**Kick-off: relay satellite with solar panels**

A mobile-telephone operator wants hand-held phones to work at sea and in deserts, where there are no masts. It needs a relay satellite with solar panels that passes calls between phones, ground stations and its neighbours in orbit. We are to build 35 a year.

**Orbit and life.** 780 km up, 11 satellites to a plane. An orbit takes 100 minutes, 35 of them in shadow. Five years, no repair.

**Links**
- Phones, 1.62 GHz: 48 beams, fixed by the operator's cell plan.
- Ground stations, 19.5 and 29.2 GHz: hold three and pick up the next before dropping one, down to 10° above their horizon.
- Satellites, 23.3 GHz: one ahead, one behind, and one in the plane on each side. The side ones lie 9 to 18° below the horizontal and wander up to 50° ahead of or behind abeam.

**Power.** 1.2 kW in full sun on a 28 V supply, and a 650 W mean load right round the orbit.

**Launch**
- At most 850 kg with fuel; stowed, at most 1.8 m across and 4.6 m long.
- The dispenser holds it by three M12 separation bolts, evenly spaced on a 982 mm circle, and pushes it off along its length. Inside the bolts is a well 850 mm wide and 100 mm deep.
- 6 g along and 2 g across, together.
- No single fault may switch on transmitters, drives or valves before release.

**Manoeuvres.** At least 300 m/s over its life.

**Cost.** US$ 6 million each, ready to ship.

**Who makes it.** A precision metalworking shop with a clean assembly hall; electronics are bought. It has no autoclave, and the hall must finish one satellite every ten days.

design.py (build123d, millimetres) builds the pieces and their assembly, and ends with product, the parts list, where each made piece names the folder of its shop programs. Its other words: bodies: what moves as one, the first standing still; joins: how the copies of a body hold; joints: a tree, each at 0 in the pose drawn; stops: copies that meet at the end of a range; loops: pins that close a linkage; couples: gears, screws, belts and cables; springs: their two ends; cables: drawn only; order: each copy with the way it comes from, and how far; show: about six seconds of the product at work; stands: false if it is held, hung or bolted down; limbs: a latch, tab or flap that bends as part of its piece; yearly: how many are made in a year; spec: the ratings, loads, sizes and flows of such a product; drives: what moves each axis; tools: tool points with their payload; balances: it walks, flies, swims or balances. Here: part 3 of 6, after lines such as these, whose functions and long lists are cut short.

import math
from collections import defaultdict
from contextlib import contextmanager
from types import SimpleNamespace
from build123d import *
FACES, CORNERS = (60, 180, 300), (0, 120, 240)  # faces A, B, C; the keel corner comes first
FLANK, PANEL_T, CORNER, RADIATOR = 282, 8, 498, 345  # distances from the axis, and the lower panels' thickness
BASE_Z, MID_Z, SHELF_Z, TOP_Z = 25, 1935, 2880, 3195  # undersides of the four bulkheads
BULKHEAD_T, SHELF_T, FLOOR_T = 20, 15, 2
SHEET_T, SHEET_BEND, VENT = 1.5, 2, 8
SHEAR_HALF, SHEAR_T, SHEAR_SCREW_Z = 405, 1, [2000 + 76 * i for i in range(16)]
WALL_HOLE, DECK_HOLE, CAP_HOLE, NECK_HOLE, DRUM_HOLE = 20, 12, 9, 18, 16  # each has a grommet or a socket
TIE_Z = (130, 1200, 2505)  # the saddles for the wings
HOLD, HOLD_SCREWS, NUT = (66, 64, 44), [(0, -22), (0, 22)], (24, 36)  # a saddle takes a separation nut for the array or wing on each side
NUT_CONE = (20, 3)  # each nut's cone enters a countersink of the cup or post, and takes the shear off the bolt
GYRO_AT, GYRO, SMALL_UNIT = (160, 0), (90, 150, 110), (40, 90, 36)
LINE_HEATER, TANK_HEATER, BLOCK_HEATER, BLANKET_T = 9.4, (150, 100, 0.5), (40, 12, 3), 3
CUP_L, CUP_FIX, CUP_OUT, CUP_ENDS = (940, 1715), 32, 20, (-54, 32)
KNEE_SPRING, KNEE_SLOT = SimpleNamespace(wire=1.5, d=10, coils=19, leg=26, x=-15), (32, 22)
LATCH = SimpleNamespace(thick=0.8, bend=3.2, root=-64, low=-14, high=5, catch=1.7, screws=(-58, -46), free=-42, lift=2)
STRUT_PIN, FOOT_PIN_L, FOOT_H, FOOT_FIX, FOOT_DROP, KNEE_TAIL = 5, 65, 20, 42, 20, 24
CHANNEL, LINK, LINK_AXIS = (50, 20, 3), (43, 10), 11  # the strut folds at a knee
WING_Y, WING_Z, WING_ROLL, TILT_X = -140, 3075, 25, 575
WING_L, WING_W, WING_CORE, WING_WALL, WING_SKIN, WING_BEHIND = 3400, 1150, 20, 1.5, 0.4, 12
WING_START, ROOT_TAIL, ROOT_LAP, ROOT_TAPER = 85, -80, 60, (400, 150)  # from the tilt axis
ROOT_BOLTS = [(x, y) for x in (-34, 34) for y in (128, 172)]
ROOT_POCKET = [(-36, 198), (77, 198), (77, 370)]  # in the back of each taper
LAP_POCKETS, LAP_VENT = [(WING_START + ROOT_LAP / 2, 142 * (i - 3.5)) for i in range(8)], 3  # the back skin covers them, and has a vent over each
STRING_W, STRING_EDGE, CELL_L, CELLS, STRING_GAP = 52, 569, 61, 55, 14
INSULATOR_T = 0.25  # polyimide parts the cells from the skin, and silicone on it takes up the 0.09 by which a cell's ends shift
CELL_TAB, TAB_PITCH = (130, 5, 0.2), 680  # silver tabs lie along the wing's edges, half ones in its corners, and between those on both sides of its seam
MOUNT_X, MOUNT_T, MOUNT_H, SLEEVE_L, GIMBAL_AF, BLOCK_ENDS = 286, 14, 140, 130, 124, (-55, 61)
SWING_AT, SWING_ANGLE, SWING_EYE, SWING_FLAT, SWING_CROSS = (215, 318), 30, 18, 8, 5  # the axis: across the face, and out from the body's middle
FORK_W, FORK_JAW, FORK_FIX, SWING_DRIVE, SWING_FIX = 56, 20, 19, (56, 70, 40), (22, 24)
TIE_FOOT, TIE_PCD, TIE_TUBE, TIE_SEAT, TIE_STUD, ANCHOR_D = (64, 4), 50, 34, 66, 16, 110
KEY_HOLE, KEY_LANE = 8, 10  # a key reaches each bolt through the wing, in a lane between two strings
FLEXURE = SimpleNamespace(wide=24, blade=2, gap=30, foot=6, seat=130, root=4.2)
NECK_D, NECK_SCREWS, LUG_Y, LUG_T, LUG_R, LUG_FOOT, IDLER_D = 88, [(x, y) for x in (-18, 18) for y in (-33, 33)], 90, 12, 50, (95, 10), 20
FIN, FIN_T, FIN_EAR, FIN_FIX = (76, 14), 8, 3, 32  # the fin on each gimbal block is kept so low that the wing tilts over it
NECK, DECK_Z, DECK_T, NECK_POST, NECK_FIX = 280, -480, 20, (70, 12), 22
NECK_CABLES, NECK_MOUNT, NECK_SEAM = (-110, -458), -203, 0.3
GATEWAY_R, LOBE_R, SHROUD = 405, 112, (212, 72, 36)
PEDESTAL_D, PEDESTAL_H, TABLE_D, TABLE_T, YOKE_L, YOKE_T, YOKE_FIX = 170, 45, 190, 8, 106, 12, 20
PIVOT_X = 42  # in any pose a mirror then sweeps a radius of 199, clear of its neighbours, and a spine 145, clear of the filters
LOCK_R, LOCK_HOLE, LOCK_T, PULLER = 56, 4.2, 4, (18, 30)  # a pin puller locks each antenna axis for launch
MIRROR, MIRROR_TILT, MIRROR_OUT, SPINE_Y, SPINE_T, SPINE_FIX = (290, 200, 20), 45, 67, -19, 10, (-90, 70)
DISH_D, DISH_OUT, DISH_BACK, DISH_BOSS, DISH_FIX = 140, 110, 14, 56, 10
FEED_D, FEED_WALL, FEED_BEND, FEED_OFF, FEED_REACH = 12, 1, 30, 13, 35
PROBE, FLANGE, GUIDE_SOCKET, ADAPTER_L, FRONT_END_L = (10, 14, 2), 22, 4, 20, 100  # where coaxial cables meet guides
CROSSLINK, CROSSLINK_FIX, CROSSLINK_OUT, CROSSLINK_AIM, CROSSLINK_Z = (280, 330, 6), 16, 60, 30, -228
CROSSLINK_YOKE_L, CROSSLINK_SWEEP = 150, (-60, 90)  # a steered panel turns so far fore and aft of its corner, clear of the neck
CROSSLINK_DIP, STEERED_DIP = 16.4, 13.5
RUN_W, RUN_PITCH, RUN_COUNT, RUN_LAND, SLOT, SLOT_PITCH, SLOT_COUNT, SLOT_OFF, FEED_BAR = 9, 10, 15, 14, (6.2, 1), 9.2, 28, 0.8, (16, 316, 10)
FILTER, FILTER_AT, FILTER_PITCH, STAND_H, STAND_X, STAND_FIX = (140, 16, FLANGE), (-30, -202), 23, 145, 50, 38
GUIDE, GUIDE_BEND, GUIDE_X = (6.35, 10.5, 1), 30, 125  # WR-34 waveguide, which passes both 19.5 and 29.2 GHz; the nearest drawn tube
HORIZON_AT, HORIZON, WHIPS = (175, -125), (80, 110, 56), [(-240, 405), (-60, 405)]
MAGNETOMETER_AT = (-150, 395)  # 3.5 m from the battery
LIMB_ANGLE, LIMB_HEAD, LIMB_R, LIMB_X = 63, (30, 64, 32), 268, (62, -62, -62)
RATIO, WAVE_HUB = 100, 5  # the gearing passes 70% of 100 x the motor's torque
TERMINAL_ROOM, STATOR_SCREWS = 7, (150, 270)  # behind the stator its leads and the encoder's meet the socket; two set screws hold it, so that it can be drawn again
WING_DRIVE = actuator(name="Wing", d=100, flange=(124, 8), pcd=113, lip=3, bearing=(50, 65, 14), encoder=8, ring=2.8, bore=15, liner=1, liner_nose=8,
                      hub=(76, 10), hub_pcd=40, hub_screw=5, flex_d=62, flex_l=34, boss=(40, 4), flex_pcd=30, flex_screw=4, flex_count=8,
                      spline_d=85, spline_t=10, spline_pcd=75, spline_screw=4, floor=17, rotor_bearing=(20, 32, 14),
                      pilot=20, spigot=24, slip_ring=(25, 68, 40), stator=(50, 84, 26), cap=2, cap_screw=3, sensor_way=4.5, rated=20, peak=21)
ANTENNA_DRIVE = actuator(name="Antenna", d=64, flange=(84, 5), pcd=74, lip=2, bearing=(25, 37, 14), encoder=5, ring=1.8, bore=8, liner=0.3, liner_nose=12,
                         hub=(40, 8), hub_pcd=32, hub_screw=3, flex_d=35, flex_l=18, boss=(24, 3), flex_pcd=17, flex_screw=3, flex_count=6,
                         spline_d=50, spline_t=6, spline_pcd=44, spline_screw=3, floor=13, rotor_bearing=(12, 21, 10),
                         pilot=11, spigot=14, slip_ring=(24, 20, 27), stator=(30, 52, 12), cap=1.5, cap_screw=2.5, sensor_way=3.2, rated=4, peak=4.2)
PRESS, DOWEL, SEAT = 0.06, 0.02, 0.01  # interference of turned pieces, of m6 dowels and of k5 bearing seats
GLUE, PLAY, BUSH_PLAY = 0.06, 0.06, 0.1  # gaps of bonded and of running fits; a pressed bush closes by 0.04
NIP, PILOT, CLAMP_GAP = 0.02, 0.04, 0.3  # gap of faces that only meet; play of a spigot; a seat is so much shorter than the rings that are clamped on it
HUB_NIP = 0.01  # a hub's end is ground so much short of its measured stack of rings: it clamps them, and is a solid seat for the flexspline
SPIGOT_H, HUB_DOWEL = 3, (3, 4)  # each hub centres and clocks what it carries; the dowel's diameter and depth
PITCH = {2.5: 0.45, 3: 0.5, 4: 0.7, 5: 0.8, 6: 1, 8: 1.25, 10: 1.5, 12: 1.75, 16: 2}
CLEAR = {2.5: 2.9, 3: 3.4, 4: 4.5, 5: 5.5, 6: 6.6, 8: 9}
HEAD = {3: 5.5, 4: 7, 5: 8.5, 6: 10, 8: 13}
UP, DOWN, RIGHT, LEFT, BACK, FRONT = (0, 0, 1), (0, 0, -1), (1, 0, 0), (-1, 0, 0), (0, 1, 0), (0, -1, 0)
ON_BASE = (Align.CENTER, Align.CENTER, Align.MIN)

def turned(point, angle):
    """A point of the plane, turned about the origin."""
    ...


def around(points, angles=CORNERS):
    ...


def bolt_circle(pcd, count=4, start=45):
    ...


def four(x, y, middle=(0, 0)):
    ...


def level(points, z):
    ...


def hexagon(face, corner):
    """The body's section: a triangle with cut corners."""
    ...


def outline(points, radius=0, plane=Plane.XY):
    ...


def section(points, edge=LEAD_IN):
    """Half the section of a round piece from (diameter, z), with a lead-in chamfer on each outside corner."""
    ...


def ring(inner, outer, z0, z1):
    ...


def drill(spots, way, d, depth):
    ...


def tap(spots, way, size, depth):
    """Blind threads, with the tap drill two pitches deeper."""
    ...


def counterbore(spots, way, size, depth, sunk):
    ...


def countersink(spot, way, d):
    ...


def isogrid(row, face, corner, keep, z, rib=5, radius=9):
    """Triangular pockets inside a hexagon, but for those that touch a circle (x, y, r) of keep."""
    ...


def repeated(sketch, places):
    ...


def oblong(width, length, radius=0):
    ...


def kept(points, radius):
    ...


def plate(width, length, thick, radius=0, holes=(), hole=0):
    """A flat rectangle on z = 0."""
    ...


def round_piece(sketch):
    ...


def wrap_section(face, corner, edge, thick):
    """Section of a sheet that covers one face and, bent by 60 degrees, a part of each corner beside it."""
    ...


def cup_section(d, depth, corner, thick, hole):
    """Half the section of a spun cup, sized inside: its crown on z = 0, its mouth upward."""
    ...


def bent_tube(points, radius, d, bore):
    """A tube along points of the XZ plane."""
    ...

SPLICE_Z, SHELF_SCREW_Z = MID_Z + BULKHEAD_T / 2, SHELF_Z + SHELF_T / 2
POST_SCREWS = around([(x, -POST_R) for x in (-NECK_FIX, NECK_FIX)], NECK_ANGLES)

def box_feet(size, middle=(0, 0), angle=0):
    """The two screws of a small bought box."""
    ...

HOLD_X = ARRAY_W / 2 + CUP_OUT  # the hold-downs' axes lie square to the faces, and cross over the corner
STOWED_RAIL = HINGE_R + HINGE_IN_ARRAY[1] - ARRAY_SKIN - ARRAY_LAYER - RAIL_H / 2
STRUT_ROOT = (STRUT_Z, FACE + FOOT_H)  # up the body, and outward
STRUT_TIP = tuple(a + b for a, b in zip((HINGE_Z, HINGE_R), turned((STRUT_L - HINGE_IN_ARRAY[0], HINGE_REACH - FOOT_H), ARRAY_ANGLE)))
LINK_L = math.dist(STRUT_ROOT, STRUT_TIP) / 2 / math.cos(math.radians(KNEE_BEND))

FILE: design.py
STRUT_ANGLE = math.degrees(math.atan2(STRUT_TIP[1] - STRUT_ROOT[1], STRUT_TIP[0] - STRUT_ROOT[0]))


def make_inner_strut():
    """A channel along y, open toward -z, that takes the outer strut when folded."""
    width, high, wall = CHANNEL
    with BuildPart() as piece:
        with BuildSketch(Plane.XZ.offset(8)):
            with Locations((0, LINK_AXIS - high / 2)):
                Rectangle(width, high)
            with Locations((0, LINK_AXIS - high / 2 - wall)):
                Rectangle(width - 2 * wall, high, mode=Mode.SUBTRACT)
        extrude(amount=-LINK_L - 8 - KNEE_TAIL)
        drill([(-width / 2, 0, 0)], RIGHT, STRUT_PIN + PLAY, width)
        drill([(-width / 2, LINK_L, 0)], RIGHT, STRUT_PIN - DOWEL, width)
        drill([(width / 2, LINK_L + y, 0) for y in LATCH.screws], LEFT, 3, wall)
    return piece.part


def make_outer_strut():
    with BuildPart() as piece:
        with Locations((0, LINK_L / 2)):
            Box(LINK[0], LINK_L + LINK[1], LINK[1])
        extrude(oblong(KNEE_SLOT[0], 2 * KNEE_SLOT[1], 5.5), LINK[1], both=True, mode=Mode.SUBTRACT)  # for the knee's spring
        drill([(-LINK[0] / 2, y, 0) for y in (0, LINK_L)], RIGHT, STRUT_PIN + PLAY, LINK[0])
    return piece.part


def make_knee_stop():
    return plate(LINK[0] - 3, 12, 3)


LATCH.tip, LATCH.heel = LINK[0] / 2 - LATCH.catch, CHANNEL[0] / 2 - LATCH.bend  # across the strut
LATCH.edge = -LINK[1] / 2 - 0.1
LATCH.barb = [(LATCH.heel, LATCH.low), (LATCH.heel - 0.2, LATCH.low), (LATCH.tip, LATCH.edge - 0.8), (LATCH.tip, LATCH.edge), (LATCH.heel, LATCH.edge)]


def make_knee_latch():
    """A leaf on the inner strut's flange, drawn about the knee. The outer strut rides up the barb's ramp (2 N) and is then locked
    straight; a finger lifts the leaf to stow the array again."""
    outer = LATCH.bend + LATCH.thick
    with BuildPart() as piece:
        with BuildSketch(Plane.XY.offset(LATCH.low)):
            with Locations((CHANNEL[0] / 2, KNEE_TAIL)):
                Rectangle(LATCH.thick, KNEE_TAIL - LATCH.root, align=(Align.MIN, Align.MAX))
        extrude(amount=LATCH.high - LATCH.low)
        with BuildSketch(Plane.XY.offset(LATCH.low)):
            with Locations((LATCH.heel, KNEE_TAIL)):
                Circle(outer)
                Circle(LATCH.bend, mode=Mode.SUBTRACT)
                Rectangle(outer, outer, align=(Align.MIN, Align.MIN), mode=Mode.INTERSECT)
        extrude(amount=LATCH.edge - LATCH.low)
        extrude(outline(LATCH.barb, plane=Plane.XZ.offset(-KNEE_TAIL - outer)), LATCH.thick)
        drill([(CHANNEL[0] / 2, y, 0) for y in LATCH.screws], RIGHT, CLEAR[3], LATCH.thick)
    return piece.part


# ======== Wings: x from the tilt axis to the tip, y along that axis, z out of the cells

WING_TOP, WING_END = -WING_BEHIND, WING_START + WING_L
ROOT_NOTCH, ROOT_END = LUG_Y + LUG_T + 1, WING_START + ROOT_LAP
STRING_START, CELL_Z = WING_START + (WING_L - CELLS * CELL_L) / 2, WING_TOP + WING_SKIN + INSULATOR_T
SWING_XY = turned((SWING_AT[0], -SWING_AT[1]), FACES[0])  # the right wing's, in the body
SWING_REACH = SWING_XY[1] - WING_Y, SWING_XY[0] - MOUNT_X - MOUNT_T  # from the middle of the mount's face: across, and along the orbit axis
STOWED_WING = SWING_AT[0] - SWING_REACH[0], SWING_AT[1] + TILT_X - SWING_XY[0]  # where the tilt axis then lies: across the face, and outward
TIES = [(WING_Z - z, side * HOLD_X - STOWED_WING[0]) for z in TIE_Z for side in (-1, 1)]  # on the right wing; the left mirrors them

TIE_L = STOWED_WING[1] + WING_TOP - WING_CORE - WING_SKIN - STOWED_RAIL - CUP_ENDS[0]
CORE_X = (ROOT_END + WING_END - WING_CORE) / 2
SKIN_X = WING_START + WING_L / 2
FLEXURES, ANCHORS = TIES[:-2], TIES[-2:]
FLEXURE_SCREWS = [(x + u, y + v) for x, y in FLEXURES for u, v in bolt_circle(TIE_PCD, 2, 0)]
ANCHOR_SCREWS = [(x + u, y + v) for x, y in ANCHORS for u, v in bolt_circle(TIE_PCD)]


def cell_field(start, end, count):
    """The middles of so many strings, spread evenly from one edge to the other."""
    width = math.copysign(STRING_W, end - start)
    return [start + width / 2 + i * (end - start - width) / max(count - 1, 1) for i in range(count)]


STRINGS = [y for hand, (_, lane), inner in zip((-1, 1), ANCHORS, (9, 7))
           for y in cell_field(hand * STRING_GAP / 2, lane - hand * KEY_LANE / 2, inner) + cell_field(lane + hand * KEY_LANE / 2, hand * STRING_EDGE, 10 - inner)]
TAB_EDGE, TAB_SEAM = (STRING_EDGE + WING_W / 2) / 2, (STRING_GAP - CELL_TAB[1] - 1) / 2
CELL_TABS = [(WING_START + x, side * y) for first, y in ((TAB_PITCH, TAB_EDGE), (TAB_PITCH // 2, TAB_SEAM)) for x in range(first, WING_L, TAB_PITCH) for side in (-1, 1)]
CORNER_TABS = four(WING_L / 2 - CELL_TAB[0] / 4 - 1, TAB_EDGE, (SKIN_X, 0))


def make_wing_root():
    half = [(WING_START - 4, ROOT_NOTCH), (ROOT_TAIL, ROOT_NOTCH), (ROOT_TAIL, ROOT_TAPER[1]), (WING_START, ROOT_TAPER[0]), (WING_START, WING_W / 2), (ROOT_END, WING_W / 2)]
    with BuildPart() as piece:
        extrude(outline(half + [(x, -y) for x, y in half[::-1]], 9), -WING_CORE)
        with BuildSketch(Plane.XY.offset(-FLOOR_T)):
            with Locations(*LAP_POCKETS):
                RectangleRounded(ROOT_LAP - 16, 132, 9)
            for side in (-1, 1):
                add(outline([(x, side * y) for x, y in ROOT_POCKET], 9))
        extrude(amount=-WING_CORE, mode=Mode.SUBTRACT)
        drill([(x, side * y, 0) for x, y in ROOT_BOLTS for side in (-1, 1)], DOWN, CLEAR[6], WING_CORE)
    return piece.part


def wing_sheet(thick):
    return plate(WING_L, WING_W, thick, 0, [(x - SKIN_X, y) for x, y in TIES], KEY_HOLE)


def make_wing_skin():
    return wing_sheet(WING_SKIN)


def make_wing_back_skin():
    with BuildPart() as piece:
        add(wing_sheet(WING_SKIN))
        drill([(x - SKIN_X, y, 0) for x, y in FLEXURE_SCREWS + ANCHOR_SCREWS], UP, CLEAR[4], WING_SKIN)
        drill([(x - SKIN_X, y, 0) for x, y in LAP_POCKETS], UP, LAP_VENT, WING_SKIN)
    return piece.part


def make_wing_insert():
    """Potted into the honeycomb under each flexure post."""
    with BuildPart() as piece:
        revolve(ring(TIE_PCD - 12, TIE_FOOT[0], 0, WING_CORE), Axis.Z)
        drill(level(bolt_circle(TIE_PCD), 0), UP, 4, WING_CORE)
    return piece.part


def make_anchor_insert():
    """Its wide rim spreads a tie post's 120 N m at 6 g into the honeycomb, at 0.3 MPa."""
    with BuildPart() as piece:
        with BuildSketch():
            Circle(ANCHOR_D / 2)
            Circle(TIE_PCD / 2 - 6, mode=Mode.SUBTRACT)
        extrude(amount=WING_CORE)
        with BuildSketch() as pockets:
            Circle(ANCHOR_D / 2 - 3)
            Circle(TIE_FOOT[0] / 2, mode=Mode.SUBTRACT)
            for turn in (0, 60, 120):
                Rectangle(ANCHOR_D, 4, rotation=turn, mode=Mode.SUBTRACT)
            fillet(pockets.vertices(), 6.5)
        extrude(amount=WING_CORE, mode=Mode.SUBTRACT)
        drill(level(bolt_circle(TIE_PCD), 0), UP, 4, WING_CORE)
    return piece.part


def tie_post_blank():
    bore = TIE_STUD - PITCH[TIE_STUD]
    return round_piece(section([(28, 0), (TIE_FOOT[0], 0), TIE_FOOT, (TIE_TUBE, TIE_FOOT[1]), (TIE_TUBE, TIE_SEAT + 4), (NUT[0], TIE_SEAT + 18), (NUT[0], TIE_L),
                                (NUT_CONE[0], TIE_L), (bore, TIE_L - (NUT_CONE[0] - bore) / 2), (bore, TIE_SEAT), (28, TIE_SEAT)]))


def make_tie_post():
    """Stands on the wing's back. Stowed, its tip sits on a separation nut, and the bolt catcher inside it is tightened through the wing."""
    with BuildPart() as piece:
        add(tie_post_blank())
        drill([(0, 0, TIE_SEAT)], UP, TIE_STUD, 18)
        drill(level(bolt_circle(TIE_PCD), 0), UP, CLEAR[4], TIE_FOOT[1])
    return piece.part


def make_flexure_post():
    """A tie post that gives along the wing, x. The key passes between its blades."""
    f = FLEXURE
    outer = f.gap / 2 + f.blade
    half = [(TIE_FOOT[0] / 2, 0), (TIE_FOOT[0] / 2, f.foot), (outer, f.foot), (outer, f.seat + 10), (NUT[0] / 2, TIE_L)]
    with BuildPart() as piece:
        with BuildSketch(Plane.XZ) as side:
            Polygon(*half, *[(-x, z) for x, z in half[::-1]], align=None)
            fillet([v for v in side.vertices() if abs(abs(v.X) - outer) + abs(v.Y - f.foot) < 1e-4], f.root)
            with Locations((0, (f.foot + f.seat) / 2)):
                RectangleRounded(f.gap, f.seat - f.foot, f.root, mode=Mode.SUBTRACT)
        extrude(amount=f.wide / 2, both=True)
        drill([(0, 0, 0)], UP, KEY_HOLE, f.foot)
        drill(level(bolt_circle(TIE_PCD, 2, 0), 0), UP, CLEAR[4], f.foot)
        drill([(0, 0, TIE_L)], DOWN, 12, TIE_L - f.seat)
        countersink((0, 0, TIE_L), DOWN, NUT_CONE[0])
    return piece.part


def box_tube(length):
    with BuildPart() as piece:
        with BuildSketch(Plane.YZ):
            Rectangle(WING_CORE, WING_CORE)
            Rectangle(WING_CORE - 2 * WING_WALL, WING_CORE - 2 * WING_WALL, mode=Mode.SUBTRACT)
        extrude(amount=length / 2, both=True)
    return piece.part


def make_wing_edge():
    return box_tube(WING_END - WING_CORE - ROOT_END)


def make_wing_tip():
    return box_tube(WING_W)


def make_wing_core():
    with BuildPart() as piece:
        add(plate(WING_END - WING_CORE - ROOT_END, WING_W - 2 * WING_CORE, WING_CORE))
        for ties, d in ((FLEXURES, TIE_FOOT[0]), (ANCHORS, ANCHOR_D)):
            drill([(x - CORE_X, y, 0) for x, y in ties], UP, d + 0.2, WING_CORE)
    return piece.part


def make_cell_string():
    with BuildPart() as piece:
        Box(CELLS * CELL_L, STRING_W, 0.8, align=ON_BASE)
        with BuildSketch(Plane.XY.offset(0.4)):
            with GridLocations(CELL_L, 0, CELLS - 1, 1):
                Rectangle(2, STRING_W)
        extrude(amount=1, mode=Mode.SUBTRACT)
    return piece.part


def make_wing_lug():
    """z runs outward along the tilt axis; the foot lies on the back of the wing's root."""
    seat, drive = WING_BEHIND + WING_CORE, WING_DRIVE
    with BuildPart() as piece:
        with BuildSketch():
            with Locations((0, -seat - LUG_FOOT[1])):
                Rectangle(2 * LUG_R, seat + LUG_FOOT[1] + LUG_R, align=(Align.CENTER, Align.MIN))
            fillet(vertices().group_by(Axis.Y)[-1], LUG_R - 1)
        extrude(amount=LUG_T)
        with Locations((0, -seat - LUG_FOOT[1] / 2)):
            Box(2 * LUG_R, LUG_FOOT[1], LUG_FOOT[0], align=ON_BASE)
        drill([(0, 0, 0)], UP, IDLER_D + 4, LUG_T)
        drill([dowel_spot(drive)], UP, HUB_DOWEL[0] + DOWEL, LUG_T)
        counterbore(level(bolt_circle(drive.hub_pcd), LUG_T), DOWN, drive.hub_screw, LUG_T, 6)
        drill([(x, -seat, y - LUG_Y) for x, y in ROOT_BOLTS], FRONT, 6, LUG_FOOT[1])
    return piece.part


SLEEVE_END = MOUNT_X + MOUNT_T + SLEEVE_L
NECK_START = SLEEVE_END + WING_DRIVE.flange[1] + WING_DRIVE.hub[1]
NECK_L = TILT_X - GIMBAL_AF / 2 - NECK_START
SPACER_L = LUG_Y - BLOCK_ENDS[1] - WING_DRIVE.flange[1] - WING_DRIVE.hub[1]
DRUM_L = LUG_Y + BLOCK_ENDS[0] - 2
NECK_WAY, DRUM_WAY = (0, NECK_D / 2, 40), (-52, 0, 19)  # the cables leave the neck and enter the drum here


FORK_GAP = MOUNT_H / 2 + 1.5 + BUSH_PLAY  # to each jaw, with the flange of its bush
FORK_BACK, FORK_NOSE = FLANK + SHEAR_T - SWING_AT[1], 20
SWING_DRIVE_Y = -FORK_GAP - FORK_JAW - SWING_DRIVE[1] / 2
SWING_SCREWS = four(*SWING_FIX, (0, SWING_DRIVE_Y))
SWING_PIN_END = -FORK_GAP - FORK_JAW - 24
SWING_PIN = IDLER_D - BUSH_PLAY, SWING_PIN_END, FORK_GAP + LUG_T + 2


def make_gimbal_fork():
    """Drawn about the swing axis, with y up the body and z outward. It spans from the battery shelf to the top deck, and so takes the
    gimbal's moment as a couple over 315 mm."""
    foot, top, web, jaw = SHELF_Z - WING_Z, TOP_Z - WING_Z, FORK_BACK + MOUNT_T, -FORK_GAP - FORK_JAW
    with BuildPart() as piece:
        extrude(outline([(foot, FORK_BACK), (top, FORK_BACK), (top, FORK_NOSE), (FORK_GAP, FORK_NOSE), (FORK_GAP, web), (-FORK_GAP, web), (-FORK_GAP, FORK_NOSE),
                         (jaw, FORK_NOSE), (jaw, web), (foot, web)], plane=Plane.YZ), FORK_W / 2, both=True)
        drill([(0, jaw, 0)], BACK, IDLER_D + 4, top - jaw)
        tap([(x, top, 0) for x in (-FORK_FIX, FORK_FIX)], FRONT, 6, 17)
        drill([(x, SHELF_SCREW_Z - WING_Z, FORK_BACK) for x in (-FORK_FIX, FORK_FIX)], UP, CLEAR[6], MOUNT_T)
        drill(level(SWING_SCREWS, FORK_BACK), UP, 4, MOUNT_T)
    return piece.part


def make_gimbal_mount():
    """The sleeve stands on z = 0, and y is up the body; the leg reaches round to the swing axis."""
    (x, z), half, lean = SWING_REACH, GIMBAL_AF / 2, 56
    points = [(-half, 0), (-half, -MOUNT_T), (half + 18, -MOUNT_T), (half + 18 + lean, z - MOUNT_T / 2), (x, z - MOUNT_T / 2), (x, z + MOUNT_T / 2),
              (half + 10 + lean, z + MOUNT_T / 2), (half + 10, 0)]
    with BuildPart() as piece:
        with BuildSketch(Plane.XZ) as plan:
            add(outline(points))
            with Locations(SWING_REACH):
                Circle(SWING_EYE)
            fillet([v for v in plan.vertices() if half < v.X < x - SWING_EYE / 2 and (v.X < x - SWING_EYE - 1 or abs(v.Y - z) > 1)], 11)
        extrude(amount=MOUNT_H / 2, both=True)
        drill([(x, -MOUNT_H / 2, z)], BACK, IDLER_D, MOUNT_H)
        drill([(x, 0, z + SWING_EYE)], DOWN, SWING_CROSS - DOWEL, 2 * SWING_EYE)
        drill([(0, 0, 0)], DOWN, WING_DRIVE.slip_ring[0] + 3, MOUNT_T)
        drill([(side * lead_spot(WING_DRIVE)[0], 0, 0) for side in (-1, 1)], DOWN, WALL_HOLE, MOUNT_T)
        drill(level(bolt_circle(WING_DRIVE.pcd), 0), DOWN, CLEAR[5], MOUNT_T)
    return piece.part


def make_swing_pin():
    """The flat on its tail goes into the worm actuator."""
    d, start, end = SWING_PIN
    with BuildPart() as piece:
        revolve(section([(0, start), (d, start), (d, end), (0, end)]), Axis.Z)
        with Locations((SWING_FLAT, 0, SWING_PIN_END)):
            Box(5, IDLER_D, 20, align=(Align.MIN, Align.CENTER, Align.MIN), mode=Mode.SUBTRACT)
        drill([(0, -IDLER_D / 2, 0)], BACK, SWING_CROSS, IDLER_D)
    return piece.part


def make_swing_actuator_case():
    """Drawn in the fork's frame."""
    with BuildPart() as piece:
        with Locations((0, SWING_DRIVE_Y, FORK_BACK + MOUNT_T)):
            Box(*SWING_DRIVE, align=ON_BASE)
        drill([(0, SWING_PIN_END - 2, 0)], BACK, IDLER_D + 2, 30)
        drill([(0, SWING_PIN_END - 0.05, 0)], BACK, 30.04, 19.6)
        drill(level(SWING_SCREWS, FORK_BACK + MOUNT_T), UP, CLEAR[4], SWING_DRIVE[2])
    return piece.part


def make_swing_actuator_output():
    with BuildPart() as piece:
        with BuildSketch(Plane.XY.offset(SWING_PIN_END)):
            Circle(15)
            Circle((IDLER_D - PILOT) / 2, mode=Mode.SUBTRACT)
            with Locations((SWING_FLAT + PLAY / 2, 0)):
                Rectangle(3, 14, align=(Align.MIN, Align.CENTER))
        extrude(amount=19.5)
    return piece.part


def make_gimbal_fin():
    """Stands on y = 0, and rises toward the wing."""
    end, foot = FIN[0] / 2, FIN_FIX - 5
    with BuildPart() as piece:
        extrude(outline([(-end, 0), (end, 0), (end, FIN_EAR), (foot, FIN_EAR), (foot - 5, FIN[1]), (-foot, FIN_EAR), (-end, FIN_EAR)], 1), FIN_T / 2, both=True)
        drill([(x, 0, 0) for x in (-FIN_FIX, FIN_FIX)], BACK, CLEAR[3], FIN_EAR)
    return piece.part


def make_gimbal_sleeve():
    with BuildPart() as piece:
        with BuildSketch():
            RegularPolygon(GIMBAL_AF / 2, 8, major_radius=False, rotation=22.5)
            Circle(WING_DRIVE.d / 2, mode=Mode.SUBTRACT)
        extrude(amount=SLEEVE_L)
        tap(level(bolt_circle(WING_DRIVE.pcd), 0), UP, 5, 12)
        tap(level(bolt_circle(WING_DRIVE.pcd), SLEEVE_L), DOWN, 4, 10)
    return piece.part


def make_gimbal_neck():
    with BuildPart() as piece:
        revolve(section([(WING_DRIVE.spigot, 0), (NECK_D + 12, 0), (NECK_D + 12, 14), (NECK_D, 14), (NECK_D, NECK_L), (62, NECK_L), (62, 8), (WING_DRIVE.spigot, 8)], 0.5), Axis.Z)
        drill([dowel_spot(WING_DRIVE)], UP, HUB_DOWEL[0] + DOWEL, 8)
        drill(level(bolt_circle(WING_DRIVE.hub_pcd), 0), UP, CLEAR[WING_DRIVE.hub_screw], 8)
        tap(level(NECK_SCREWS, NECK_L), DOWN, 4, 10)
        drill([NECK_WAY], FRONT, NECK_HOLE, 20)
    return piece.part


def make_gimbal_block():
    """The tilt axis is z; the neck is screwed to the -x side from inside, through holes in the far wall."""
    half = GIMBAL_AF / 2
    with BuildPart() as piece:
        with BuildSketch(Plane.XY.offset(BLOCK_ENDS[0])):
            Rectangle(GIMBAL_AF, GIMBAL_AF)
            chamfer(vertices(), 24)
            Circle(WING_DRIVE.d / 2, mode=Mode.SUBTRACT)
        extrude(amount=BLOCK_ENDS[1] - BLOCK_ENDS[0])
        drill([(-half, y, z) for y, z in NECK_SCREWS], RIGHT, CLEAR[4], 6)
        drill([(half, y, z) for y, z in NECK_SCREWS], LEFT, 8, half)
        for side, end in zip((-1, 1), BLOCK_ENDS):
            with BuildSketch(Plane.XY.offset(end)):  # a flat seat for the screws' heads
                with Locations((6 - half, 0)):
                    RectangleRounded(40, 66, 11, align=(Align.MIN, Align.CENTER))
            extrude(amount=side * 27 - end, mode=Mode.SUBTRACT)
            tap(level(bolt_circle(WING_DRIVE.pcd), end), (0, 0, -side), 4, 10)
            tap([(x, side * half, 0) for x in (-FIN_FIX, FIN_FIX)], (0, -side, 0), 3, 7)
    return piece.part


def make_drive_spacer():
    """Sits on the hub's spigot, and passes it on to the lug."""
    a, spigot = WING_DRIVE, IDLER_D + 4 - PILOT
    with BuildPart() as piece:
        revolve(section([(a.spigot, 0), (96, 0), (96, SPACER_L), (spigot, SPACER_L), (spigot, SPACER_L + SPIGOT_H), (a.bore + 4, SPACER_L + SPIGOT_H), (a.bore + 4, SPIGOT_H + 1), (a.spigot, SPIGOT_H + 1)]), Axis.Z)
        drill(level(bolt_circle(a.hub_pcd), 0), UP, CLEAR[a.hub_screw], SPACER_L)
        drill([dowel_spot(a)], UP, HUB_DOWEL[0] + DOWEL, SPACER_L)
    return piece.part


def make_idler_drum():
    """Houses the cable's loop and carries the wing's second bearing; its spigot sits in the same bore as the drive."""
    tip, spigot = DRUM_L + 2 + LUG_T, WING_DRIVE.d - PILOT
    with BuildPart() as piece:
        revolve(section([(96, -SPIGOT_H), (spigot, -SPIGOT_H), (spigot, 0), (WING_DRIVE.flange[0], 0), (WING_DRIVE.flange[0], 8), (104, 8), (104, DRUM_L), (IDLER_D - BUSH_PLAY, DRUM_L), (IDLER_D - BUSH_PLAY, tip), (12, tip), (12, DRUM_L - 4), (96, DRUM_L - 4)], 0.5), Axis.Z)
        drill(level(bolt_circle(WING_DRIVE.pcd), 0), UP, CLEAR[4], 8)
        drill([DRUM_WAY], RIGHT, DRUM_HOLE, 8)
    return piece.part


def make_idler_bush():
    return round_piece(section([(IDLER_D, -1.5), (32, -1.5), (32, 0), (IDLER_D + 4 + PRESS, 0), (IDLER_D + 4 + PRESS, LUG_T), (IDLER_D, LUG_T)], 0.3))


# ======== Actuators

def flange_spots(a):
    return bolt_circle(a.pcd)


def cap_spots(a):
    return bolt_circle((a.stator[1] + a.d) / 2, 3, 90)


def lead_spot(a):
    return (a.stator[0] + a.stator[1]) / 4, 0


def dowel_spot(a):
    return a.hub_pcd / 2, 0, 0


def sensor_spot(a):
    """The encoder's lead runs back through the walls here."""
    return (a.stator[1] + a.d) / 4, 0


def stator_screws(a):
    """Where the set screws meet the stator, with z outward."""
    return [Rot(0, 0, angle) * Pos(a.stator[1] / 2, 0, (a.z_motor + a.z_stator) / 2) * Rot(0, 90, 0) for angle in STATOR_SCREWS]


def housing(a):
    outer, body = a.bearing[1] + GLUE / 2, a.d - PLAY
    with BuildPart() as piece:
        revolve(section([(outer - 3, 0), (a.flange[0], 0), (a.flange[0], -a.flange[1]), (body, -a.flange[1]), (body, a.z_split), (a.spline_d + 0.04, a.z_split),
                         (a.spline_d + 0.04, a.z_spline), (outer + 0.5, a.z_spline), (outer + 0.5, a.z_encoder), (outer, a.z_encoder), (outer, -a.lip), (outer - 3, -a.lip)]), Axis.Z)
        drill(level(flange_spots(a), 0), DOWN, CLEAR[4], a.flange[1])
        tap(level(bolt_circle(a.spline_pcd), a.z_spline), UP, a.spline_screw, 2 * a.spline_screw + 2)
        drill([(a.d / 2, 0, a.z_encoder + a.encoder / 2)], LEFT, a.sensor_way + 0.3, (a.d - outer) / 2 + 1)
        drill([(*sensor_spot(a), a.z_split)], UP, a.sensor_way, a.z_encoder + a.encoder / 2 - a.z_split - 0.1 * a.sensor_way)
    return piece.part


def motor_case(a):
    body, outer, z_seat = a.d - 0.6, a.rotor_bearing[1] + GLUE / 2, a.z_floor + a.rotor_bearing[2]
    with BuildPart() as piece:
        revolve(section([(a.spline_d + 0.04, a.z_split - 0.2), (body, a.z_split - 0.2), (body, a.z_end), (a.stator[1] + GLUE, a.z_end), (a.stator[1] + GLUE, a.z_motor), (a.stator[1] - 1, a.z_motor),
                         (a.stator[1] - 1, a.z_floor), (outer, a.z_floor), (outer, z_seat), (outer - 3, z_seat), (outer - 3, a.z_gear - 1), (a.flex_d + 2, a.z_gear - 1),
                         (a.flex_d + 2, a.z_gear), (a.spline_d + 0.04, a.z_gear)], 0.3), Axis.Z)
        drill(level(bolt_circle(a.spline_pcd), a.z_gear), DOWN, CLEAR[a.spline_screw], a.floor)
        tap(level(cap_spots(a), a.z_end), UP, a.cap_screw, 7.5)
        drill([(*sensor_spot(a), a.z_end)], UP, a.sensor_way, a.z_split - a.z_end)
        drill([(a.d / 2, 0, a.z_end + TERMINAL_ROOM / 2)], LEFT, a.sensor_way + 0.3, (a.d - a.stator[1]) / 2 + 1)
        for place in stator_screws(a):
            drill([(place * Pos(0, 0, -1)).position], Plane(place).z_dir, 3, (a.d - a.stator[1]) / 2 + 1)
    return piece.part


def motor_cap(a):
    with BuildPart() as piece:
        with BuildSketch(Plane.XY.offset(a.z_end)):
            Circle(a.d / 2 - 0.3)
            Circle(a.bore / 2 + 1, mode=Mode.SUBTRACT)
        extrude(amount=-a.cap)
        drill(level(cap_spots(a), a.z_end), DOWN, CLEAR[a.cap_screw], a.cap)
        drill([(*lead_spot(a), a.z_end)], DOWN, CAP_HOLE, a.cap)
    return piece.part


def output_hub(a, stock=0):
    """One spigot centres the flexspline, the other the load. stock lies on the faces that are ground."""
    seat, top, end, tail = a.bearing[0] + SEAT + 2 * stock, a.hub[1], a.z_encoder + HUB_NIP - stock, a.z_flex - a.boss[1] + 0.5
    spigot, pilot = a.spigot - PILOT, a.pilot - PILOT + 2 * stock
    with BuildPart() as piece:
        revolve(section([(a.bore, top + SPIGOT_H), (spigot, top + SPIGOT_H), (spigot, top), (a.hub[0], top), (a.hub[0], 0.5), (a.bearing[0] + 3, 0.5), (a.bearing[0] + 3, -a.lip),
                         (seat, -a.lip), (seat, end), (pilot, end), (pilot, tail), (a.bore, tail)]), Axis.Z)
        if a.hub_pcd > a.bearing[0]:
            drill(level(bolt_circle(a.hub_pcd), top), DOWN, a.hub_screw, top - 0.5)
            drill([(a.hub_pcd / 2, 0, top)], DOWN, HUB_DOWEL[0] - DOWEL, top - 0.5)
        else:
            tap(level(bolt_circle(a.hub_pcd), top), DOWN, a.hub_screw, 10)
            drill([(a.hub_pcd / 2, 0, top)], DOWN, HUB_DOWEL[0] - DOWEL, HUB_DOWEL[1] + 1)
            drill([(a.hub_pcd / 2, 0, top)], DOWN, HUB_DOWEL[0] - 0.2, HUB_DOWEL[1] + 2)
        tap(level(bolt_circle(a.flex_pcd, a.flex_count), end), UP, a.flex_screw, 2 * a.flex_screw + 1)
    return piece.part


def preload_ring(a):
    with BuildPart() as piece:
        with BuildSketch(Plane.XY.offset(a.z_flex)):
            Circle(a.bearing[0] / 2 + 2.5)
            Circle(a.pilot / 2 + 0.1, mode=Mode.SUBTRACT)
            with Locations(*bolt_circle(a.flex_pcd, a.flex_count)):
                Circle(CLEAR[a.flex_screw] / 2, mode=Mode.SUBTRACT)
        extrude(amount=a.ring)
    return piece.part


def rotor_shaft(a):
    """From the front: the wave generator's seat with a hole for the set screw's dog, a collar, the bearings' seat, and the rotor's.
    The rotor is bonded on under a weight of 50 N, so that its nose keeps the pair's inner rings closed."""
    seat, slip, z_seat, top = a.rotor_bearing[0] + SEAT, a.rotor_bearing[0] - PLAY, a.z_floor + a.rotor_bearing[2], a.z_spline + WAVE_HUB
    wave = a.rotor_bearing[0] - PILOT
    with BuildPart() as piece:
        revolve(section([(a.bore + 1, top), (wave, top), (wave, a.z_gear), (seat + 3, a.z_gear), (seat + 3, z_seat), (seat, z_seat), (seat, a.z_floor + 0.5),
                         (slip, a.z_floor), (slip, a.z_stator), (a.bore + 1, a.z_stator)], 0.3), Axis.Z)
        drill([(0, 0, set_screw_spot(a)[2])], RIGHT, 2, wave)
    return piece.part


def cable_tube(a):
    """Turns with the hub, and keeps the cables off the fast rotor shaft and off the edges of the piece that the hub carries."""
    return round_piece(ring(a.bore - 2 * a.liner, a.bore - GLUE, a.z_end - a.cap - 1, a.hub[1] + a.liner_nose))


def slip_ring(a, turns):
    """Sits on the motor's cap; the part that turns is bonded into the cable tube."""
    (d, length, flange), back, room, tube = a.slip_ring, a.z_end - a.cap, a.bore + 3, a.bore - 2 * a.liner - GLUE
    if turns:
        return round_piece(section([(0, back + 9), (tube, back + 9), (tube, back - 1), (room - 0.05, back - 1), (room - 0.05, back - length + 4.05), (0, back - length + 4.05)], 0))
    return round_piece(section([(room, back), (flange, back), (flange, back - 2), (d, back - 2), (d, back - length), (0, back - length), (0, back - length + 4), (room, back - length + 4)], 0))


def make_wing_drive_housing():
    return housing(WING_DRIVE)


def make_wing_motor_case():
    return motor_case(WING_DRIVE)


def make_wing_motor_cap():
    return motor_cap(WING_DRIVE)


def make_wing_output_hub():
    return output_hub(WING_DRIVE)


def make_wing_preload_ring():
    return preload_ring(WING_DRIVE)


def make_wing_rotor_shaft():
    return rotor_shaft(WING_DRIVE)


def make_antenna_drive_housing():
    return housing(ANTENNA_DRIVE)


def make_antenna_motor_case():
    return motor_case(ANTENNA_DRIVE)


def make_antenna_motor_cap():
    return motor_cap(ANTENNA_DRIVE)


def make_antenna_output_hub():
    return output_hub(ANTENNA_DRIVE)


def make_antenna_preload_ring():
    return preload_ring(ANTENNA_DRIVE)


def make_antenna_rotor_shaft():
    return rotor_shaft(ANTENNA_DRIVE)


def bearing_ring(size, outer):
    middle = (size[0] + size[1]) / 2
    return round_piece(ring(middle + 0.04, size[1], 0, size[2]) if outer else ring(size[0], middle, 0, size[2]))


def encoder_ring(a, outer):
    middle = (a.bearing[0] + a.bearing[1]) / 2
    return round_piece(ring(middle + 0.1, a.bearing[1] - GLUE, a.z_encoder, a.z_bearing) if outer else ring(a.bearing[0] + GLUE, middle, a.z_encoder, a.z_bearing))


def flexspline(a):
    z_boss = a.z_flex - a.boss[1]
    with BuildPart() as piece:
        revolve(section([(a.pilot, a.z_flex), (a.boss[0], a.z_flex), (a.boss[0], z_boss + 1), (a.flex_d, z_boss + 1), (a.flex_d, a.z_gear), (a.flex_d - 2, a.z_gear), (a.flex_d - 2, z_boss), (a.pilot, z_boss)], 0), Axis.Z)
        drill(level(bolt_circle(a.flex_pcd, a.flex_count), a.z_flex), DOWN, CLEAR[a.flex_screw], a.boss[1])
    return piece.part


def circular_spline(a):
    with BuildPart() as piece:
        revolve(ring(a.flex_d + 0.1, a.spline_d, a.z_gear, a.z_spline), Axis.Z)
        drill(level(bolt_circle(a.spline_pcd), a.z_gear), UP, CLEAR[a.spline_screw], a.spline_t)
    return piece.part


def set_screw_spot(a):
    return a.rotor_bearing[0] / 2 + 4 - PILOT / 2, 0, a.z_spline + WAVE_HUB / 2


def make_set_screw():
    return round_piece(section([(0, -5), (1.95, -5), (1.95, -4), (3, -4), (3, 0), (0, 0)], 0.2))


def wave_generator(a):
    bore, top = a.rotor_bearing[0], a.z_spline + WAVE_HUB
    with BuildPart() as piece:
        revolve(section([(bore, a.z_gear), (a.flex_d - 2.1, a.z_gear), (a.flex_d - 2.1, a.z_spline), (bore + 8, a.z_spline), (bore + 8, top), (bore, top)]), Axis.Z)
        drill([(0, 0, set_screw_spot(a)[2])], RIGHT, 3, bore)
    return piece.part


def stator(a):
    """Its back iron has a hole for the dog of each set screw."""
    with BuildPart() as piece:
        revolve(ring(a.stator[0], a.stator[1], a.z_stator, a.z_motor), Axis.Z)
        with Locations(*stator_screws(a)):
            Cylinder(1, 2, mode=Mode.SUBTRACT)
    return piece.part


def rotor(a):
    bore = a.rotor_bearing[0]
    return round_piece(section([(bore, a.z_floor), (bore + 3, a.z_floor), (bore + 3, a.z_motor), (a.stator[0] - 0.4, a.z_motor), (a.stator[0] - 0.4, a.z_stator), (bore, a.z_stator)]))


# ======== Earth end

GATEWAYS = [(0, 0)] + around([(0, -GATEWAY_R)])
STAND_SCREWS = four(STAND_X, STAND_FIX, FILTER_AT)
MIRROR_RISE = MIRROR_OUT * math.sin(math.radians(MIRROR_TILT))
MIRROR_BACK = MIRROR_OUT - MIRROR[2]
YOKE_Y = SPINE_Y - ANTENNA_DRIVE.hub[1] - ANTENNA_DRIVE.flange[1] - YOKE_T / 2
DECK_LEADS = [(HORIZON_AT[0], HORIZON_AT[1] + 75), (-150, 215)]
NECK_H = BASE_Z - DECK_Z
LIMB_SPOTS = [turned((x, -LIMB_R), angle) for x, angle in zip(LIMB_X, FACES)]
SENSOR_SCREWS = (box_feet(HORIZON, HORIZON_AT) + box_feet(SMALL_UNIT, MAGNETOMETER_AT, 90)
                 + [foot for at, angle in zip(LIMB_SPOTS, FACES) for foot in box_feet(LIMB_HEAD, at, angle + 90)])
RUNS = [side * ((RUN_LAND + RUN_W) / 2 + RUN_PITCH * i) for side in (-1, 1) for i in range(RUN_COUNT)]
PROBE_X, PROBE_D = 5.5 * SLOT_PITCH, 4  # under a slot, where the standing wave is highest


def make_neck_post():
    """y is up the body, z outward from the inside of the neck's wall."""
    with BuildPart() as piece:
        with Locations((0, DECK_Z + NECK_H / 2, -NECK_POST[1])):
            Box(NECK_POST[0], NECK_H, NECK_POST[1], align=ON_BASE)
        drill([(0, z, 0) for z in NECK_CABLES], DOWN, WALL_HOLE, NECK_POST[1])
        drill([(x, NECK_MOUNT, 0) for x in (-YOKE_FIX, YOKE_FIX)], DOWN, CLEAR[5], NECK_POST[1])
        for y, way in ((BASE_Z, FRONT), (DECK_Z, BACK)):
            tap([(x, y, -NECK_POST[1] / 2) for x in (-NECK_FIX, NECK_FIX)], way, 5, 12)
    return piece.part


def neck_wall(aft):
    with BuildPart() as piece:
        extrude(wrap_section(NECK, NECK, NECK_SEAM, SHEET_T), NECK_H - 2 * NECK_SEAM, dir=UP)
        for angle in (-60, 60) + (0,) * aft:
            way = (*turned((0, 1), angle), 0)
            drill([(*turned((0, -NECK), angle), z - DECK_Z) for z in NECK_CABLES[:2 if angle else 1]], way, WALL_HOLE, SHEET_T)
            drill([(*turned((x, -NECK), angle), NECK_MOUNT - DECK_Z) for x in (-YOKE_FIX, YOKE_FIX)], way, CLEAR[6], SHEET_T)
    return piece.part


def make_neck_wall():
    return neck_wall(False)


def make_aft_neck_wall():
    return neck_wall(True)


def make_neck_blanket():
    """Wrapped round the neck's walls, with openings for the crosslinks' brackets and for the cables."""
    with BuildPart() as piece:
        for out, mode in ((BLANKET_T, Mode.ADD), (NIP, Mode.SUBTRACT)):
            extrude(outline(hexagon(NECK + out, NECK + out), SHEET_BEND + SHEET_T + out, Plane.XY.offset(DECK_Z + 1)), NECK_H - 2, mode=mode)
        for angle in (*CORNERS, FACES[1]):
            low, high = NECK_MOUNT - YOKE_T if angle in CORNERS[1:] else CROSSLINK_Z - 72, NECK_CABLES[0] + 14
            with Locations(Rot(0, 0, angle) * Pos(0, -NECK, low)):
                Box(2 * YOKE_FIX + 24, 4 * BLANKET_T, high - low, align=ON_BASE, mode=Mode.SUBTRACT)
            if angle in CORNERS:
                drill([(*turned((0, -NECK), angle), NECK_CABLES[1])], (*turned((0, -1), angle), 0), WALL_HOLE + 5, 2 * BLANKET_T)
    return piece.part


def deck_plan():
    with BuildSketch() as plan:
        add(outline(hexagon(NECK + 8, NECK + 8), 20))
        for angle in CORNERS:
            with Locations(Location(turned((0, -GATEWAY_R / 2), angle), angle + 90)):
                SlotCenterToCenter(GATEWAY_R, 2 * LOBE_R)
        with Locations(((WHIPS[0][0] + WHIPS[1][0]) / 2, WHIPS[0][1] - 90)):
            RectangleRounded(WHIPS[1][0] - WHIPS[0][0] + 50, 230, 24)
    return plan.sketch


def make_deck_blanket():
    """Covers the deck's Earth side, but for what stands on it."""
    with BuildPart() as piece:
        extrude(deck_plan(), BLANKET_T, dir=DOWN)
        with BuildSketch():
            boxes = [(FILTER_AT, (2 * GUIDE_X + FLANGE, 5 * FILTER_PITCH + 14), 0), (HORIZON_AT, HORIZON, 0), (MAGNETOMETER_AT, SMALL_UNIT, 90)]
            for at, size, angle in boxes + [(at, (LIMB_HEAD[0] + 14, LIMB_HEAD[1]), angle + 90) for at, angle in zip(LIMB_SPOTS, FACES)]:
                with Locations(at):
                    Rectangle(size[0] + 2, size[1] + 2, rotation=angle)
        extrude(amount=-BLANKET_T, mode=Mode.SUBTRACT)
        for spots, d in ((GATEWAYS, PEDESTAL_D + 2), (POST_SCREWS, HEAD[5] + 1), (DECK_LEADS, DECK_HOLE + 5), (WHIPS, 36)):
            drill(level(spots, 0), DOWN, d, BLANKET_T)
    return piece.part

def make_antenna_deck():
    """z = 0 faces the body; the pockets open on that side."""
    slots = [(FILTER_AT[0] + side * GUIDE_X, FILTER_AT[1]) for side in (-1, 1)]
    feet = [(u + x, v + y) for u, v in GATEWAYS for x, y in bolt_circle(ANTENNA_DRIVE.pcd)]
    keep = kept(GATEWAYS, 45) + kept(POST_SCREWS + STAND_SCREWS + SENSOR_SCREWS[:2] + DECK_LEADS, 9) + kept([(x, y + v) for x, y in slots for v in (-54, -18, 18, 54)], 18)
    with BuildPart() as piece:
        extrude(deck_plan(), DECK_T, dir=DOWN)
        fillet([e for e in piece.edges().filter_by(Axis.Z) if e.is_interior], 12)
        drill(level(GATEWAYS, 0), DOWN, ANTENNA_DRIVE.d + 2, DECK_T)
        with BuildSketch(mode=Mode.PRIVATE) as sectors:  # four pockets under each shroud
            Circle(SHROUD[0] / 2 - 5)
            Circle(ANTENNA_DRIVE.flange[0] / 2 + 4, mode=Mode.SUBTRACT)
            for turn in (45, 135):
                Rectangle(SHROUD[0], 6, rotation=turn, mode=Mode.SUBTRACT)
            fillet(sectors.vertices(), 9)
        extrude(Sketch([Pos(at) * pocket for at in GATEWAYS[1:] for pocket in sectors.faces()]), FLOOR_T - DECK_T, dir=UP, mode=Mode.SUBTRACT)
        with BuildSketch():
            with Locations(*slots):
                RectangleRounded(FLANGE + GLUE, 5 * FILTER_PITCH + 14, 7)
        extrude(amount=-DECK_T, mode=Mode.SUBTRACT)
        drill(level(POST_SCREWS + STAND_SCREWS, 0), DOWN, CLEAR[5], DECK_T)
        drill(level(feet, 0), DOWN, 4, DECK_T)
        drill(level(SENSOR_SCREWS, 0), DOWN, 5, DECK_T)
        drill(level(WHIPS, 0), DOWN, 10, DECK_T)
        drill(level(DECK_LEADS, 0), DOWN, DECK_HOLE, DECK_T)
        extrude(isogrid(66, NECK - 16, NECK + 60, keep, FLOOR_T - DECK_T), DECK_T, mode=Mode.SUBTRACT)
    return piece.part


def make_gimbal_shroud():
    with BuildPart() as piece:
        revolve(cup_section(*SHROUD, 1, VENT), Axis.Z)
        drill([(0, SHROUD[0] / 2 + 2, SHROUD[1] + DECK_Z - NECK_CABLES[1])], FRONT, WALL_HOLE, 6)
    return piece.part


def make_shroud_blanket():
    """z = 0 lies on the shroud's crown."""
    d, depth, corner = SHROUD[0] + 2 + GLUE, SHROUD[1] + 1, SHROUD[2] + 1
    with BuildPart() as piece:
        revolve(cup_section(d, depth, corner, BLANKET_T, VENT), Axis.Z)
        drill([(0, d / 2 + BLANKET_T, depth + DECK_Z - NECK_CABLES[1])], FRONT, WALL_HOLE + 5, 8)
    return piece.part


def make_gateway_pedestal():
    a = ANTENNA_DRIVE
    with BuildPart() as piece:
        revolve(section([(a.d, 0), (PEDESTAL_D, 0), (PEDESTAL_D, 5), (a.flange[0] + 4, 5), (a.flange[0] + 4, PEDESTAL_H - LOCK_T), (a.d, PEDESTAL_H - LOCK_T)]), Axis.Z)
        drill(level(flange_spots(a), 0), UP, CLEAR[4], PEDESTAL_H)
    return piece.part


def make_lock_plate():
    """Lies under the azimuth drive's flange; its ear takes the turntable's launch pin."""
    a, ear = ANTENNA_DRIVE, turned((0, LOCK_R), -FACES[0])
    with BuildPart() as piece:
        with BuildSketch() as plan:
            Circle(a.flange[0] / 2 + 2)
            with Locations(Location((ear[0] / 2, ear[1] / 2), 90 - FACES[0])):
                SlotCenterToCenter(LOCK_R, 24)
            fillet([v for v in plan.vertices() if abs(math.hypot(v.X, v.Y) - a.flange[0] / 2 - 2) < 1e-4 and v.X > 0 and abs(v.Y) > 1], 8)
            Circle(a.d / 2 + 0.1, mode=Mode.SUBTRACT)
        extrude(amount=LOCK_T)
        drill(level(flange_spots(a), 0), UP, CLEAR[4], LOCK_T)
        drill([(*ear, 0)], UP, LOCK_HOLE, LOCK_T)
    return piece.part


def make_pin_puller():
    return round_piece(section([(0, -20), (8, -20), (8, -12), (10, -12), (10, 0), (PULLER[0], 0), PULLER, (0, PULLER[1])]))


def make_turntable():
    a = ANTENNA_DRIVE
    with BuildPart() as piece:
        revolve(section([(a.spigot, 0), (TABLE_D - 5, 0), (TABLE_D - 5, -26), (TABLE_D, -26), (TABLE_D, TABLE_T), (a.spigot, TABLE_T)]), Axis.Z)
        drill(level(bolt_circle(a.hub_pcd), 0), UP, CLEAR[a.hub_screw], TABLE_T)
        drill([dowel_spot(a)], UP, HUB_DOWEL[0] + DOWEL, TABLE_T)
        drill([(PIVOT_X + x, YOKE_Y, 0) for x in (-YOKE_FIX, YOKE_FIX)], UP, CLEAR[5], TABLE_T)
        drill([(0, LOCK_R, 0)], UP, 10, TABLE_T)
    return piece.part


def antenna_yoke(length):
    """Holds an antenna drive on z; its foot lies toward -y."""
    a, foot = ANTENNA_DRIVE, YOKE_FIX + 10
    with BuildPart() as piece:
        with BuildSketch() as side:
            Circle(a.flange[0] / 2 + 1)
            Rectangle(2 * foot, length, align=(Align.CENTER, Align.MAX))
            fillet([v for v in side.vertices() if abs(abs(v.X) - foot) < 1e-4 and v.Y > 1 - length], 20)
            Circle(a.d / 2, mode=Mode.SUBTRACT)
            with Locations((0, -82)):
                RectangleRounded(24, 28, 9, mode=Mode.SUBTRACT)
        extrude(amount=YOKE_T / 2, both=True)
        drill([(0, -LOCK_R, YOKE_T / 2)], DOWN, 10, YOKE_T)
        drill(level(flange_spots(a), YOKE_T / 2), DOWN, 4, YOKE_T)
        tap([(x, -length, 0) for x in (-YOKE_FIX, YOKE_FIX)], BACK, 5, 12)
    return piece.part


def make_yoke():
    return antenna_yoke(YOKE_L)


def make_crosslink_yoke():
    return antenna_yoke(CROSSLINK_YOKE_L)


def make_mirror():
    """The flat reflector; z = 0 is its back, which has four pockets."""
    with BuildPart() as piece:
        with BuildSketch():
            Ellipse(MIRROR[0] / 2, MIRROR[1] / 2)
        extrude(amount=MIRROR[2])
        with BuildSketch() as pockets:
            Ellipse(MIRROR[0] / 2 - 4, MIRROR[1] / 2 - 4)
            with Locations((0, SPINE_Y / 2 + 4)):
                Rectangle(MIRROR[0], 32, mode=Mode.SUBTRACT)
            Rectangle(4, MIRROR[1], mode=Mode.SUBTRACT)
            fillet(pockets.vertices(), 7)
        extrude(amount=MIRROR[2] - FLOOR_T, mode=Mode.SUBTRACT)
        drill([(-FEED_OFF, 0, 0)], UP, FEED_D + 0.1, MIRROR[2])
        tap([(x, SPINE_Y + SPINE_T / 2, 0) for x in SPINE_FIX], UP, 4, 12)
    return piece.part


def make_spine():
    """Drawn about the elevation axis, with y toward Earth: a seat for the mirror, an arm round its end to the dish,
    and a tail that takes the launch pin while the mirror lies level."""
    a, deep, arm, tail = ANTENNA_DRIVE, 15, -MIRROR_RISE - DISH_OUT - DISH_BACK, MIRROR_BACK + LOCK_R + 10

    def along(u, back):
        return turned((u, MIRROR_BACK - back), MIRROR_TILT)

    def below(x, back):
        return x, x * math.tan(math.radians(MIRROR_TILT)) + (MIRROR_BACK - back) / math.cos(math.radians(MIRROR_TILT))
    toe = along(-MIRROR[0] / 2 - 14, 0)
    points = [along(82, 0), toe, (arm, toe[1] + 57), (arm, MIRROR_RISE + 20), (arm - 12, MIRROR_RISE + 20), (arm - 12, toe[1] + 54), below(toe[0] - 1, deep),
              along(-24, deep), along(-24, tail), along(24, tail), along(24, deep), along(82, deep)]
    with BuildPart() as piece:
        with BuildSketch() as side:
            Polygon(*points, align=None)
            for corners, radius in (((1, 2, 7, 10), 7), ((8, 9), 23), ((5, 6), 12)):
                fillet([v for v in side.vertices() if any(math.dist((v.X, v.Y), points[i]) < 1e-4 for i in corners)], radius)
        extrude(amount=-SPINE_T)
        drill([(0, 0, 0)], DOWN, a.spigot, SPINE_T)
        drill([-Vector(dowel_spot(a))], DOWN, HUB_DOWEL[0] + DOWEL, SPINE_T)
        drill([(*along(0, MIRROR_BACK + LOCK_R), 0)], DOWN, LOCK_HOLE, SPINE_T)
        drill(level(bolt_circle(a.hub_pcd), 0), DOWN, CLEAR[a.hub_screw], SPINE_T)
        drill([(*along(u, deep), -SPINE_T / 2) for u in SPINE_FIX], (*turned((0, 1), MIRROR_TILT), 0), CLEAR[4], deep)
        drill([(arm - 12, MIRROR_RISE + y, -SPINE_T / 2) for y in (-DISH_FIX, DISH_FIX)], RIGHT, CLEAR[4], 12)
    return piece.part


def make_dish():
    """A paraboloid with its vertex on z = 0 and its focus in the feed's mouth."""
    rim, wall, focus = DISH_D / 2, 2.5, DISH_OUT - FEED_REACH * math.sqrt(2)
    depth, eye = rim ** 2 / (4 * focus), (6, 9 / focus)
    with BuildPart() as piece:
        with BuildSketch(Plane.XZ):
            with BuildLine():
                Bezier(eye, ((6 + rim) / 2, 6 * rim / (4 * focus)), (rim, depth))
                Polyline((rim, depth), (rim, depth - wall - 3), (DISH_BOSS / 2, -wall), (DISH_BOSS / 2, -DISH_BACK), (6, -DISH_BACK), eye)
            make_face()
        revolve(axis=Axis.Z)
        tap([(x, SPINE_Y + SPINE_T / 2, -DISH_BACK) for x in (-DISH_FIX, DISH_FIX)], UP, 4, 9.5)
    return piece.part


FEED_PATH = [(-FEED_OFF, 0), (-FEED_OFF, MIRROR[2] + FEED_OFF), (-FEED_REACH, MIRROR[2] + FEED_REACH)]  # it ends on the dish's axis
GUIDE_H = STAND_H + FILTER[2] / 2
GUIDE_PATH = [(FILTER[0] / 2 - GUIDE_SOCKET, GUIDE_H), (GUIDE_X, GUIDE_H), (GUIDE_X, -2 * GUIDE_SOCKET)]


def make_feed():
    return bent_tube(FEED_PATH, FEED_BEND, FEED_D, FEED_D - 2 * FEED_WALL)


def make_coaxial_probe():
    """Its flange bears on z = 0 from below."""
    return round_piece(section([(0, -PROBE[2]), (PROBE[1], -PROBE[2]), (PROBE[1], 0), (PROBE[0] - 0.1, 0), (PROBE[0] - 0.1, 8), (0, 8)]))


def make_waveguide():
    with BuildPart() as piece:
        with BuildLine(Plane.XZ) as path:
            FilletPolyline(*GUIDE_PATH, radius=GUIDE_BEND)
        with BuildSketch(Plane(path.line @ 0, x_dir=UP, z_dir=RIGHT)):
            Rectangle(GUIDE[0], GUIDE[1])
            Rectangle(GUIDE[0] - 2 * GUIDE[2], GUIDE[1] - 2 * GUIDE[2], mode=Mode.SUBTRACT)
        sweep(path=path.line)
    return piece.part


def make_filter():
    """Each square end has a socket, in which a guide is soldered."""
    with BuildPart() as piece:
        Box(FILTER[0] - 16, FILTER[1], FILTER[2], align=ON_BASE)
        with GridLocations(FILTER[0] - 8, 0, 2, 1):
            Box(8, FLANGE, FLANGE, align=ON_BASE)
        with Locations(*[(side * FILTER[0] / 2, 0, FLANGE / 2) for side in (-1, 1)]):
            Box(2 * GUIDE_SOCKET, GUIDE[1] + 0.1, GUIDE[0] + 0.1, mode=Mode.SUBTRACT)
    return piece.part


def guide_end(length):
    """An adapter or front end, with the guide's socket in z = 0."""
    with BuildPart() as piece:
        extrude(oblong(FLANGE, FLANGE), -length)
        Box(GUIDE[0] + 0.1, GUIDE[1] + 0.1, 2 * GUIDE_SOCKET, mode=Mode.SUBTRACT)
    return piece.part


def make_filter_stand():
    with BuildPart() as piece:
        with BuildSketch():
            RectangleRounded(4 * FILTER_PITCH + FILTER[1], STAND_H, 2, align=(Align.CENTER, Align.MIN))
            with Locations((0, 48), (0, 108)):
                RectangleRounded(4 * FILTER_PITCH - 4, 52, 9, mode=Mode.SUBTRACT)
        extrude(amount=5, both=True)
        tap([(x, 0, 0) for x in (-STAND_FIX, STAND_FIX)], BACK, 5, 12)
    return piece.part


def make_whip():
    with BuildPart() as piece:
        revolve(section([(0, -DECK_T), (10, -DECK_T), (10, 0), (24, 0), (24, 5), (10, 5), (10, 80), (0, 80)]), Axis.Z)
        with Locations((0, 0, 88)):
            Sphere(17)
    return piece.part


def make_crosslink_body():
    """Open runs, which the slot plate closes into waveguides, each with a hole for its probe; z = 0 is its back."""
    with BuildPart() as piece:
        with BuildSketch():
            RectangleRounded(CROSSLINK[0], CROSSLINK[1], 3)
        extrude(amount=CROSSLINK[2])
        extrude(repeated(oblong(SLOT_COUNT * SLOT_PITCH + 2, RUN_W, 4.2), [Pos(0, y, FLOOR_T) for y in RUNS]), CROSSLINK[2], mode=Mode.SUBTRACT)
        drill([(PROBE_X, y, 0) for y in RUNS], UP, CLEAR[PROBE_D], FLOOR_T)
        drill([(x, 0, 0) for x in (-CROSSLINK_FIX, CROSSLINK_FIX)], UP, CLEAR[5], CROSSLINK[2])
    return piece.part


def make_slot_plate():
    slots = [Pos((i - (SLOT_COUNT - 1) / 2) * SLOT_PITCH, y + SLOT_OFF * (-1) ** i) for y in RUNS for i in range(SLOT_COUNT)]
    with BuildPart() as piece:
        with BuildSketch() as plan:
            RectangleRounded(CROSSLINK[0], CROSSLINK[1], 3)
            with Locations((-CROSSLINK_FIX, 0), (CROSSLINK_FIX, 0)):
                Circle(CLEAR[5] / 2, mode=Mode.SUBTRACT)
        blank, slot = plan.face(), oblong(*SLOT).wire()
        extrude(Face(blank.outer_wire(), [*blank.inner_wires(), *(place * slot for place in slots)]), 1, clean=False)
    return piece.part


def make_feed_bar():
    """Lies behind the body, with a probe in each run."""
    with BuildPart() as piece:
        extrude(oblong(*FEED_BAR[:2], 2), -FEED_BAR[2])
        with Locations(*[(0, y) for y in RUNS]):
            Cylinder(PROBE_D / 2, FLOOR_T + 3, align=ON_BASE)
    return piece.part


def make_crosslink_arm():
    """Lies on a drive's hub, with z toward Earth. The panel stands on its sloped end, and its tail takes the launch pin."""
    a, lean, tail = ANTENNA_DRIVE, YOKE_T / 2 * math.tan(math.radians(STEERED_DIP)), -LOCK_R - 10
    with BuildPart() as piece:
        extrude(outline([(tail, 0), (CROSSLINK_OUT + lean, 0), (CROSSLINK_OUT - lean, YOKE_T), (tail, YOKE_T)], plane=Plane.YZ), 24, both=True)
        drill([(0, 0, 0)], UP, a.spigot, YOKE_T)
        drill(level(bolt_circle(a.hub_pcd), 0), UP, CLEAR[a.hub_screw], YOKE_T)
        drill([dowel_spot(a)], UP, HUB_DOWEL[0] + DOWEL, YOKE_T)
        drill([(0, -LOCK_R, 0)], UP, LOCK_HOLE, YOKE_T)
        for x in (-CROSSLINK_FIX, CROSSLINK_FIX):
            tap([(x, CROSSLINK_OUT, YOKE_T / 2)], (0, *turned((-1, 0), STEERED_DIP)), 5, 10.5)
    return piece.part
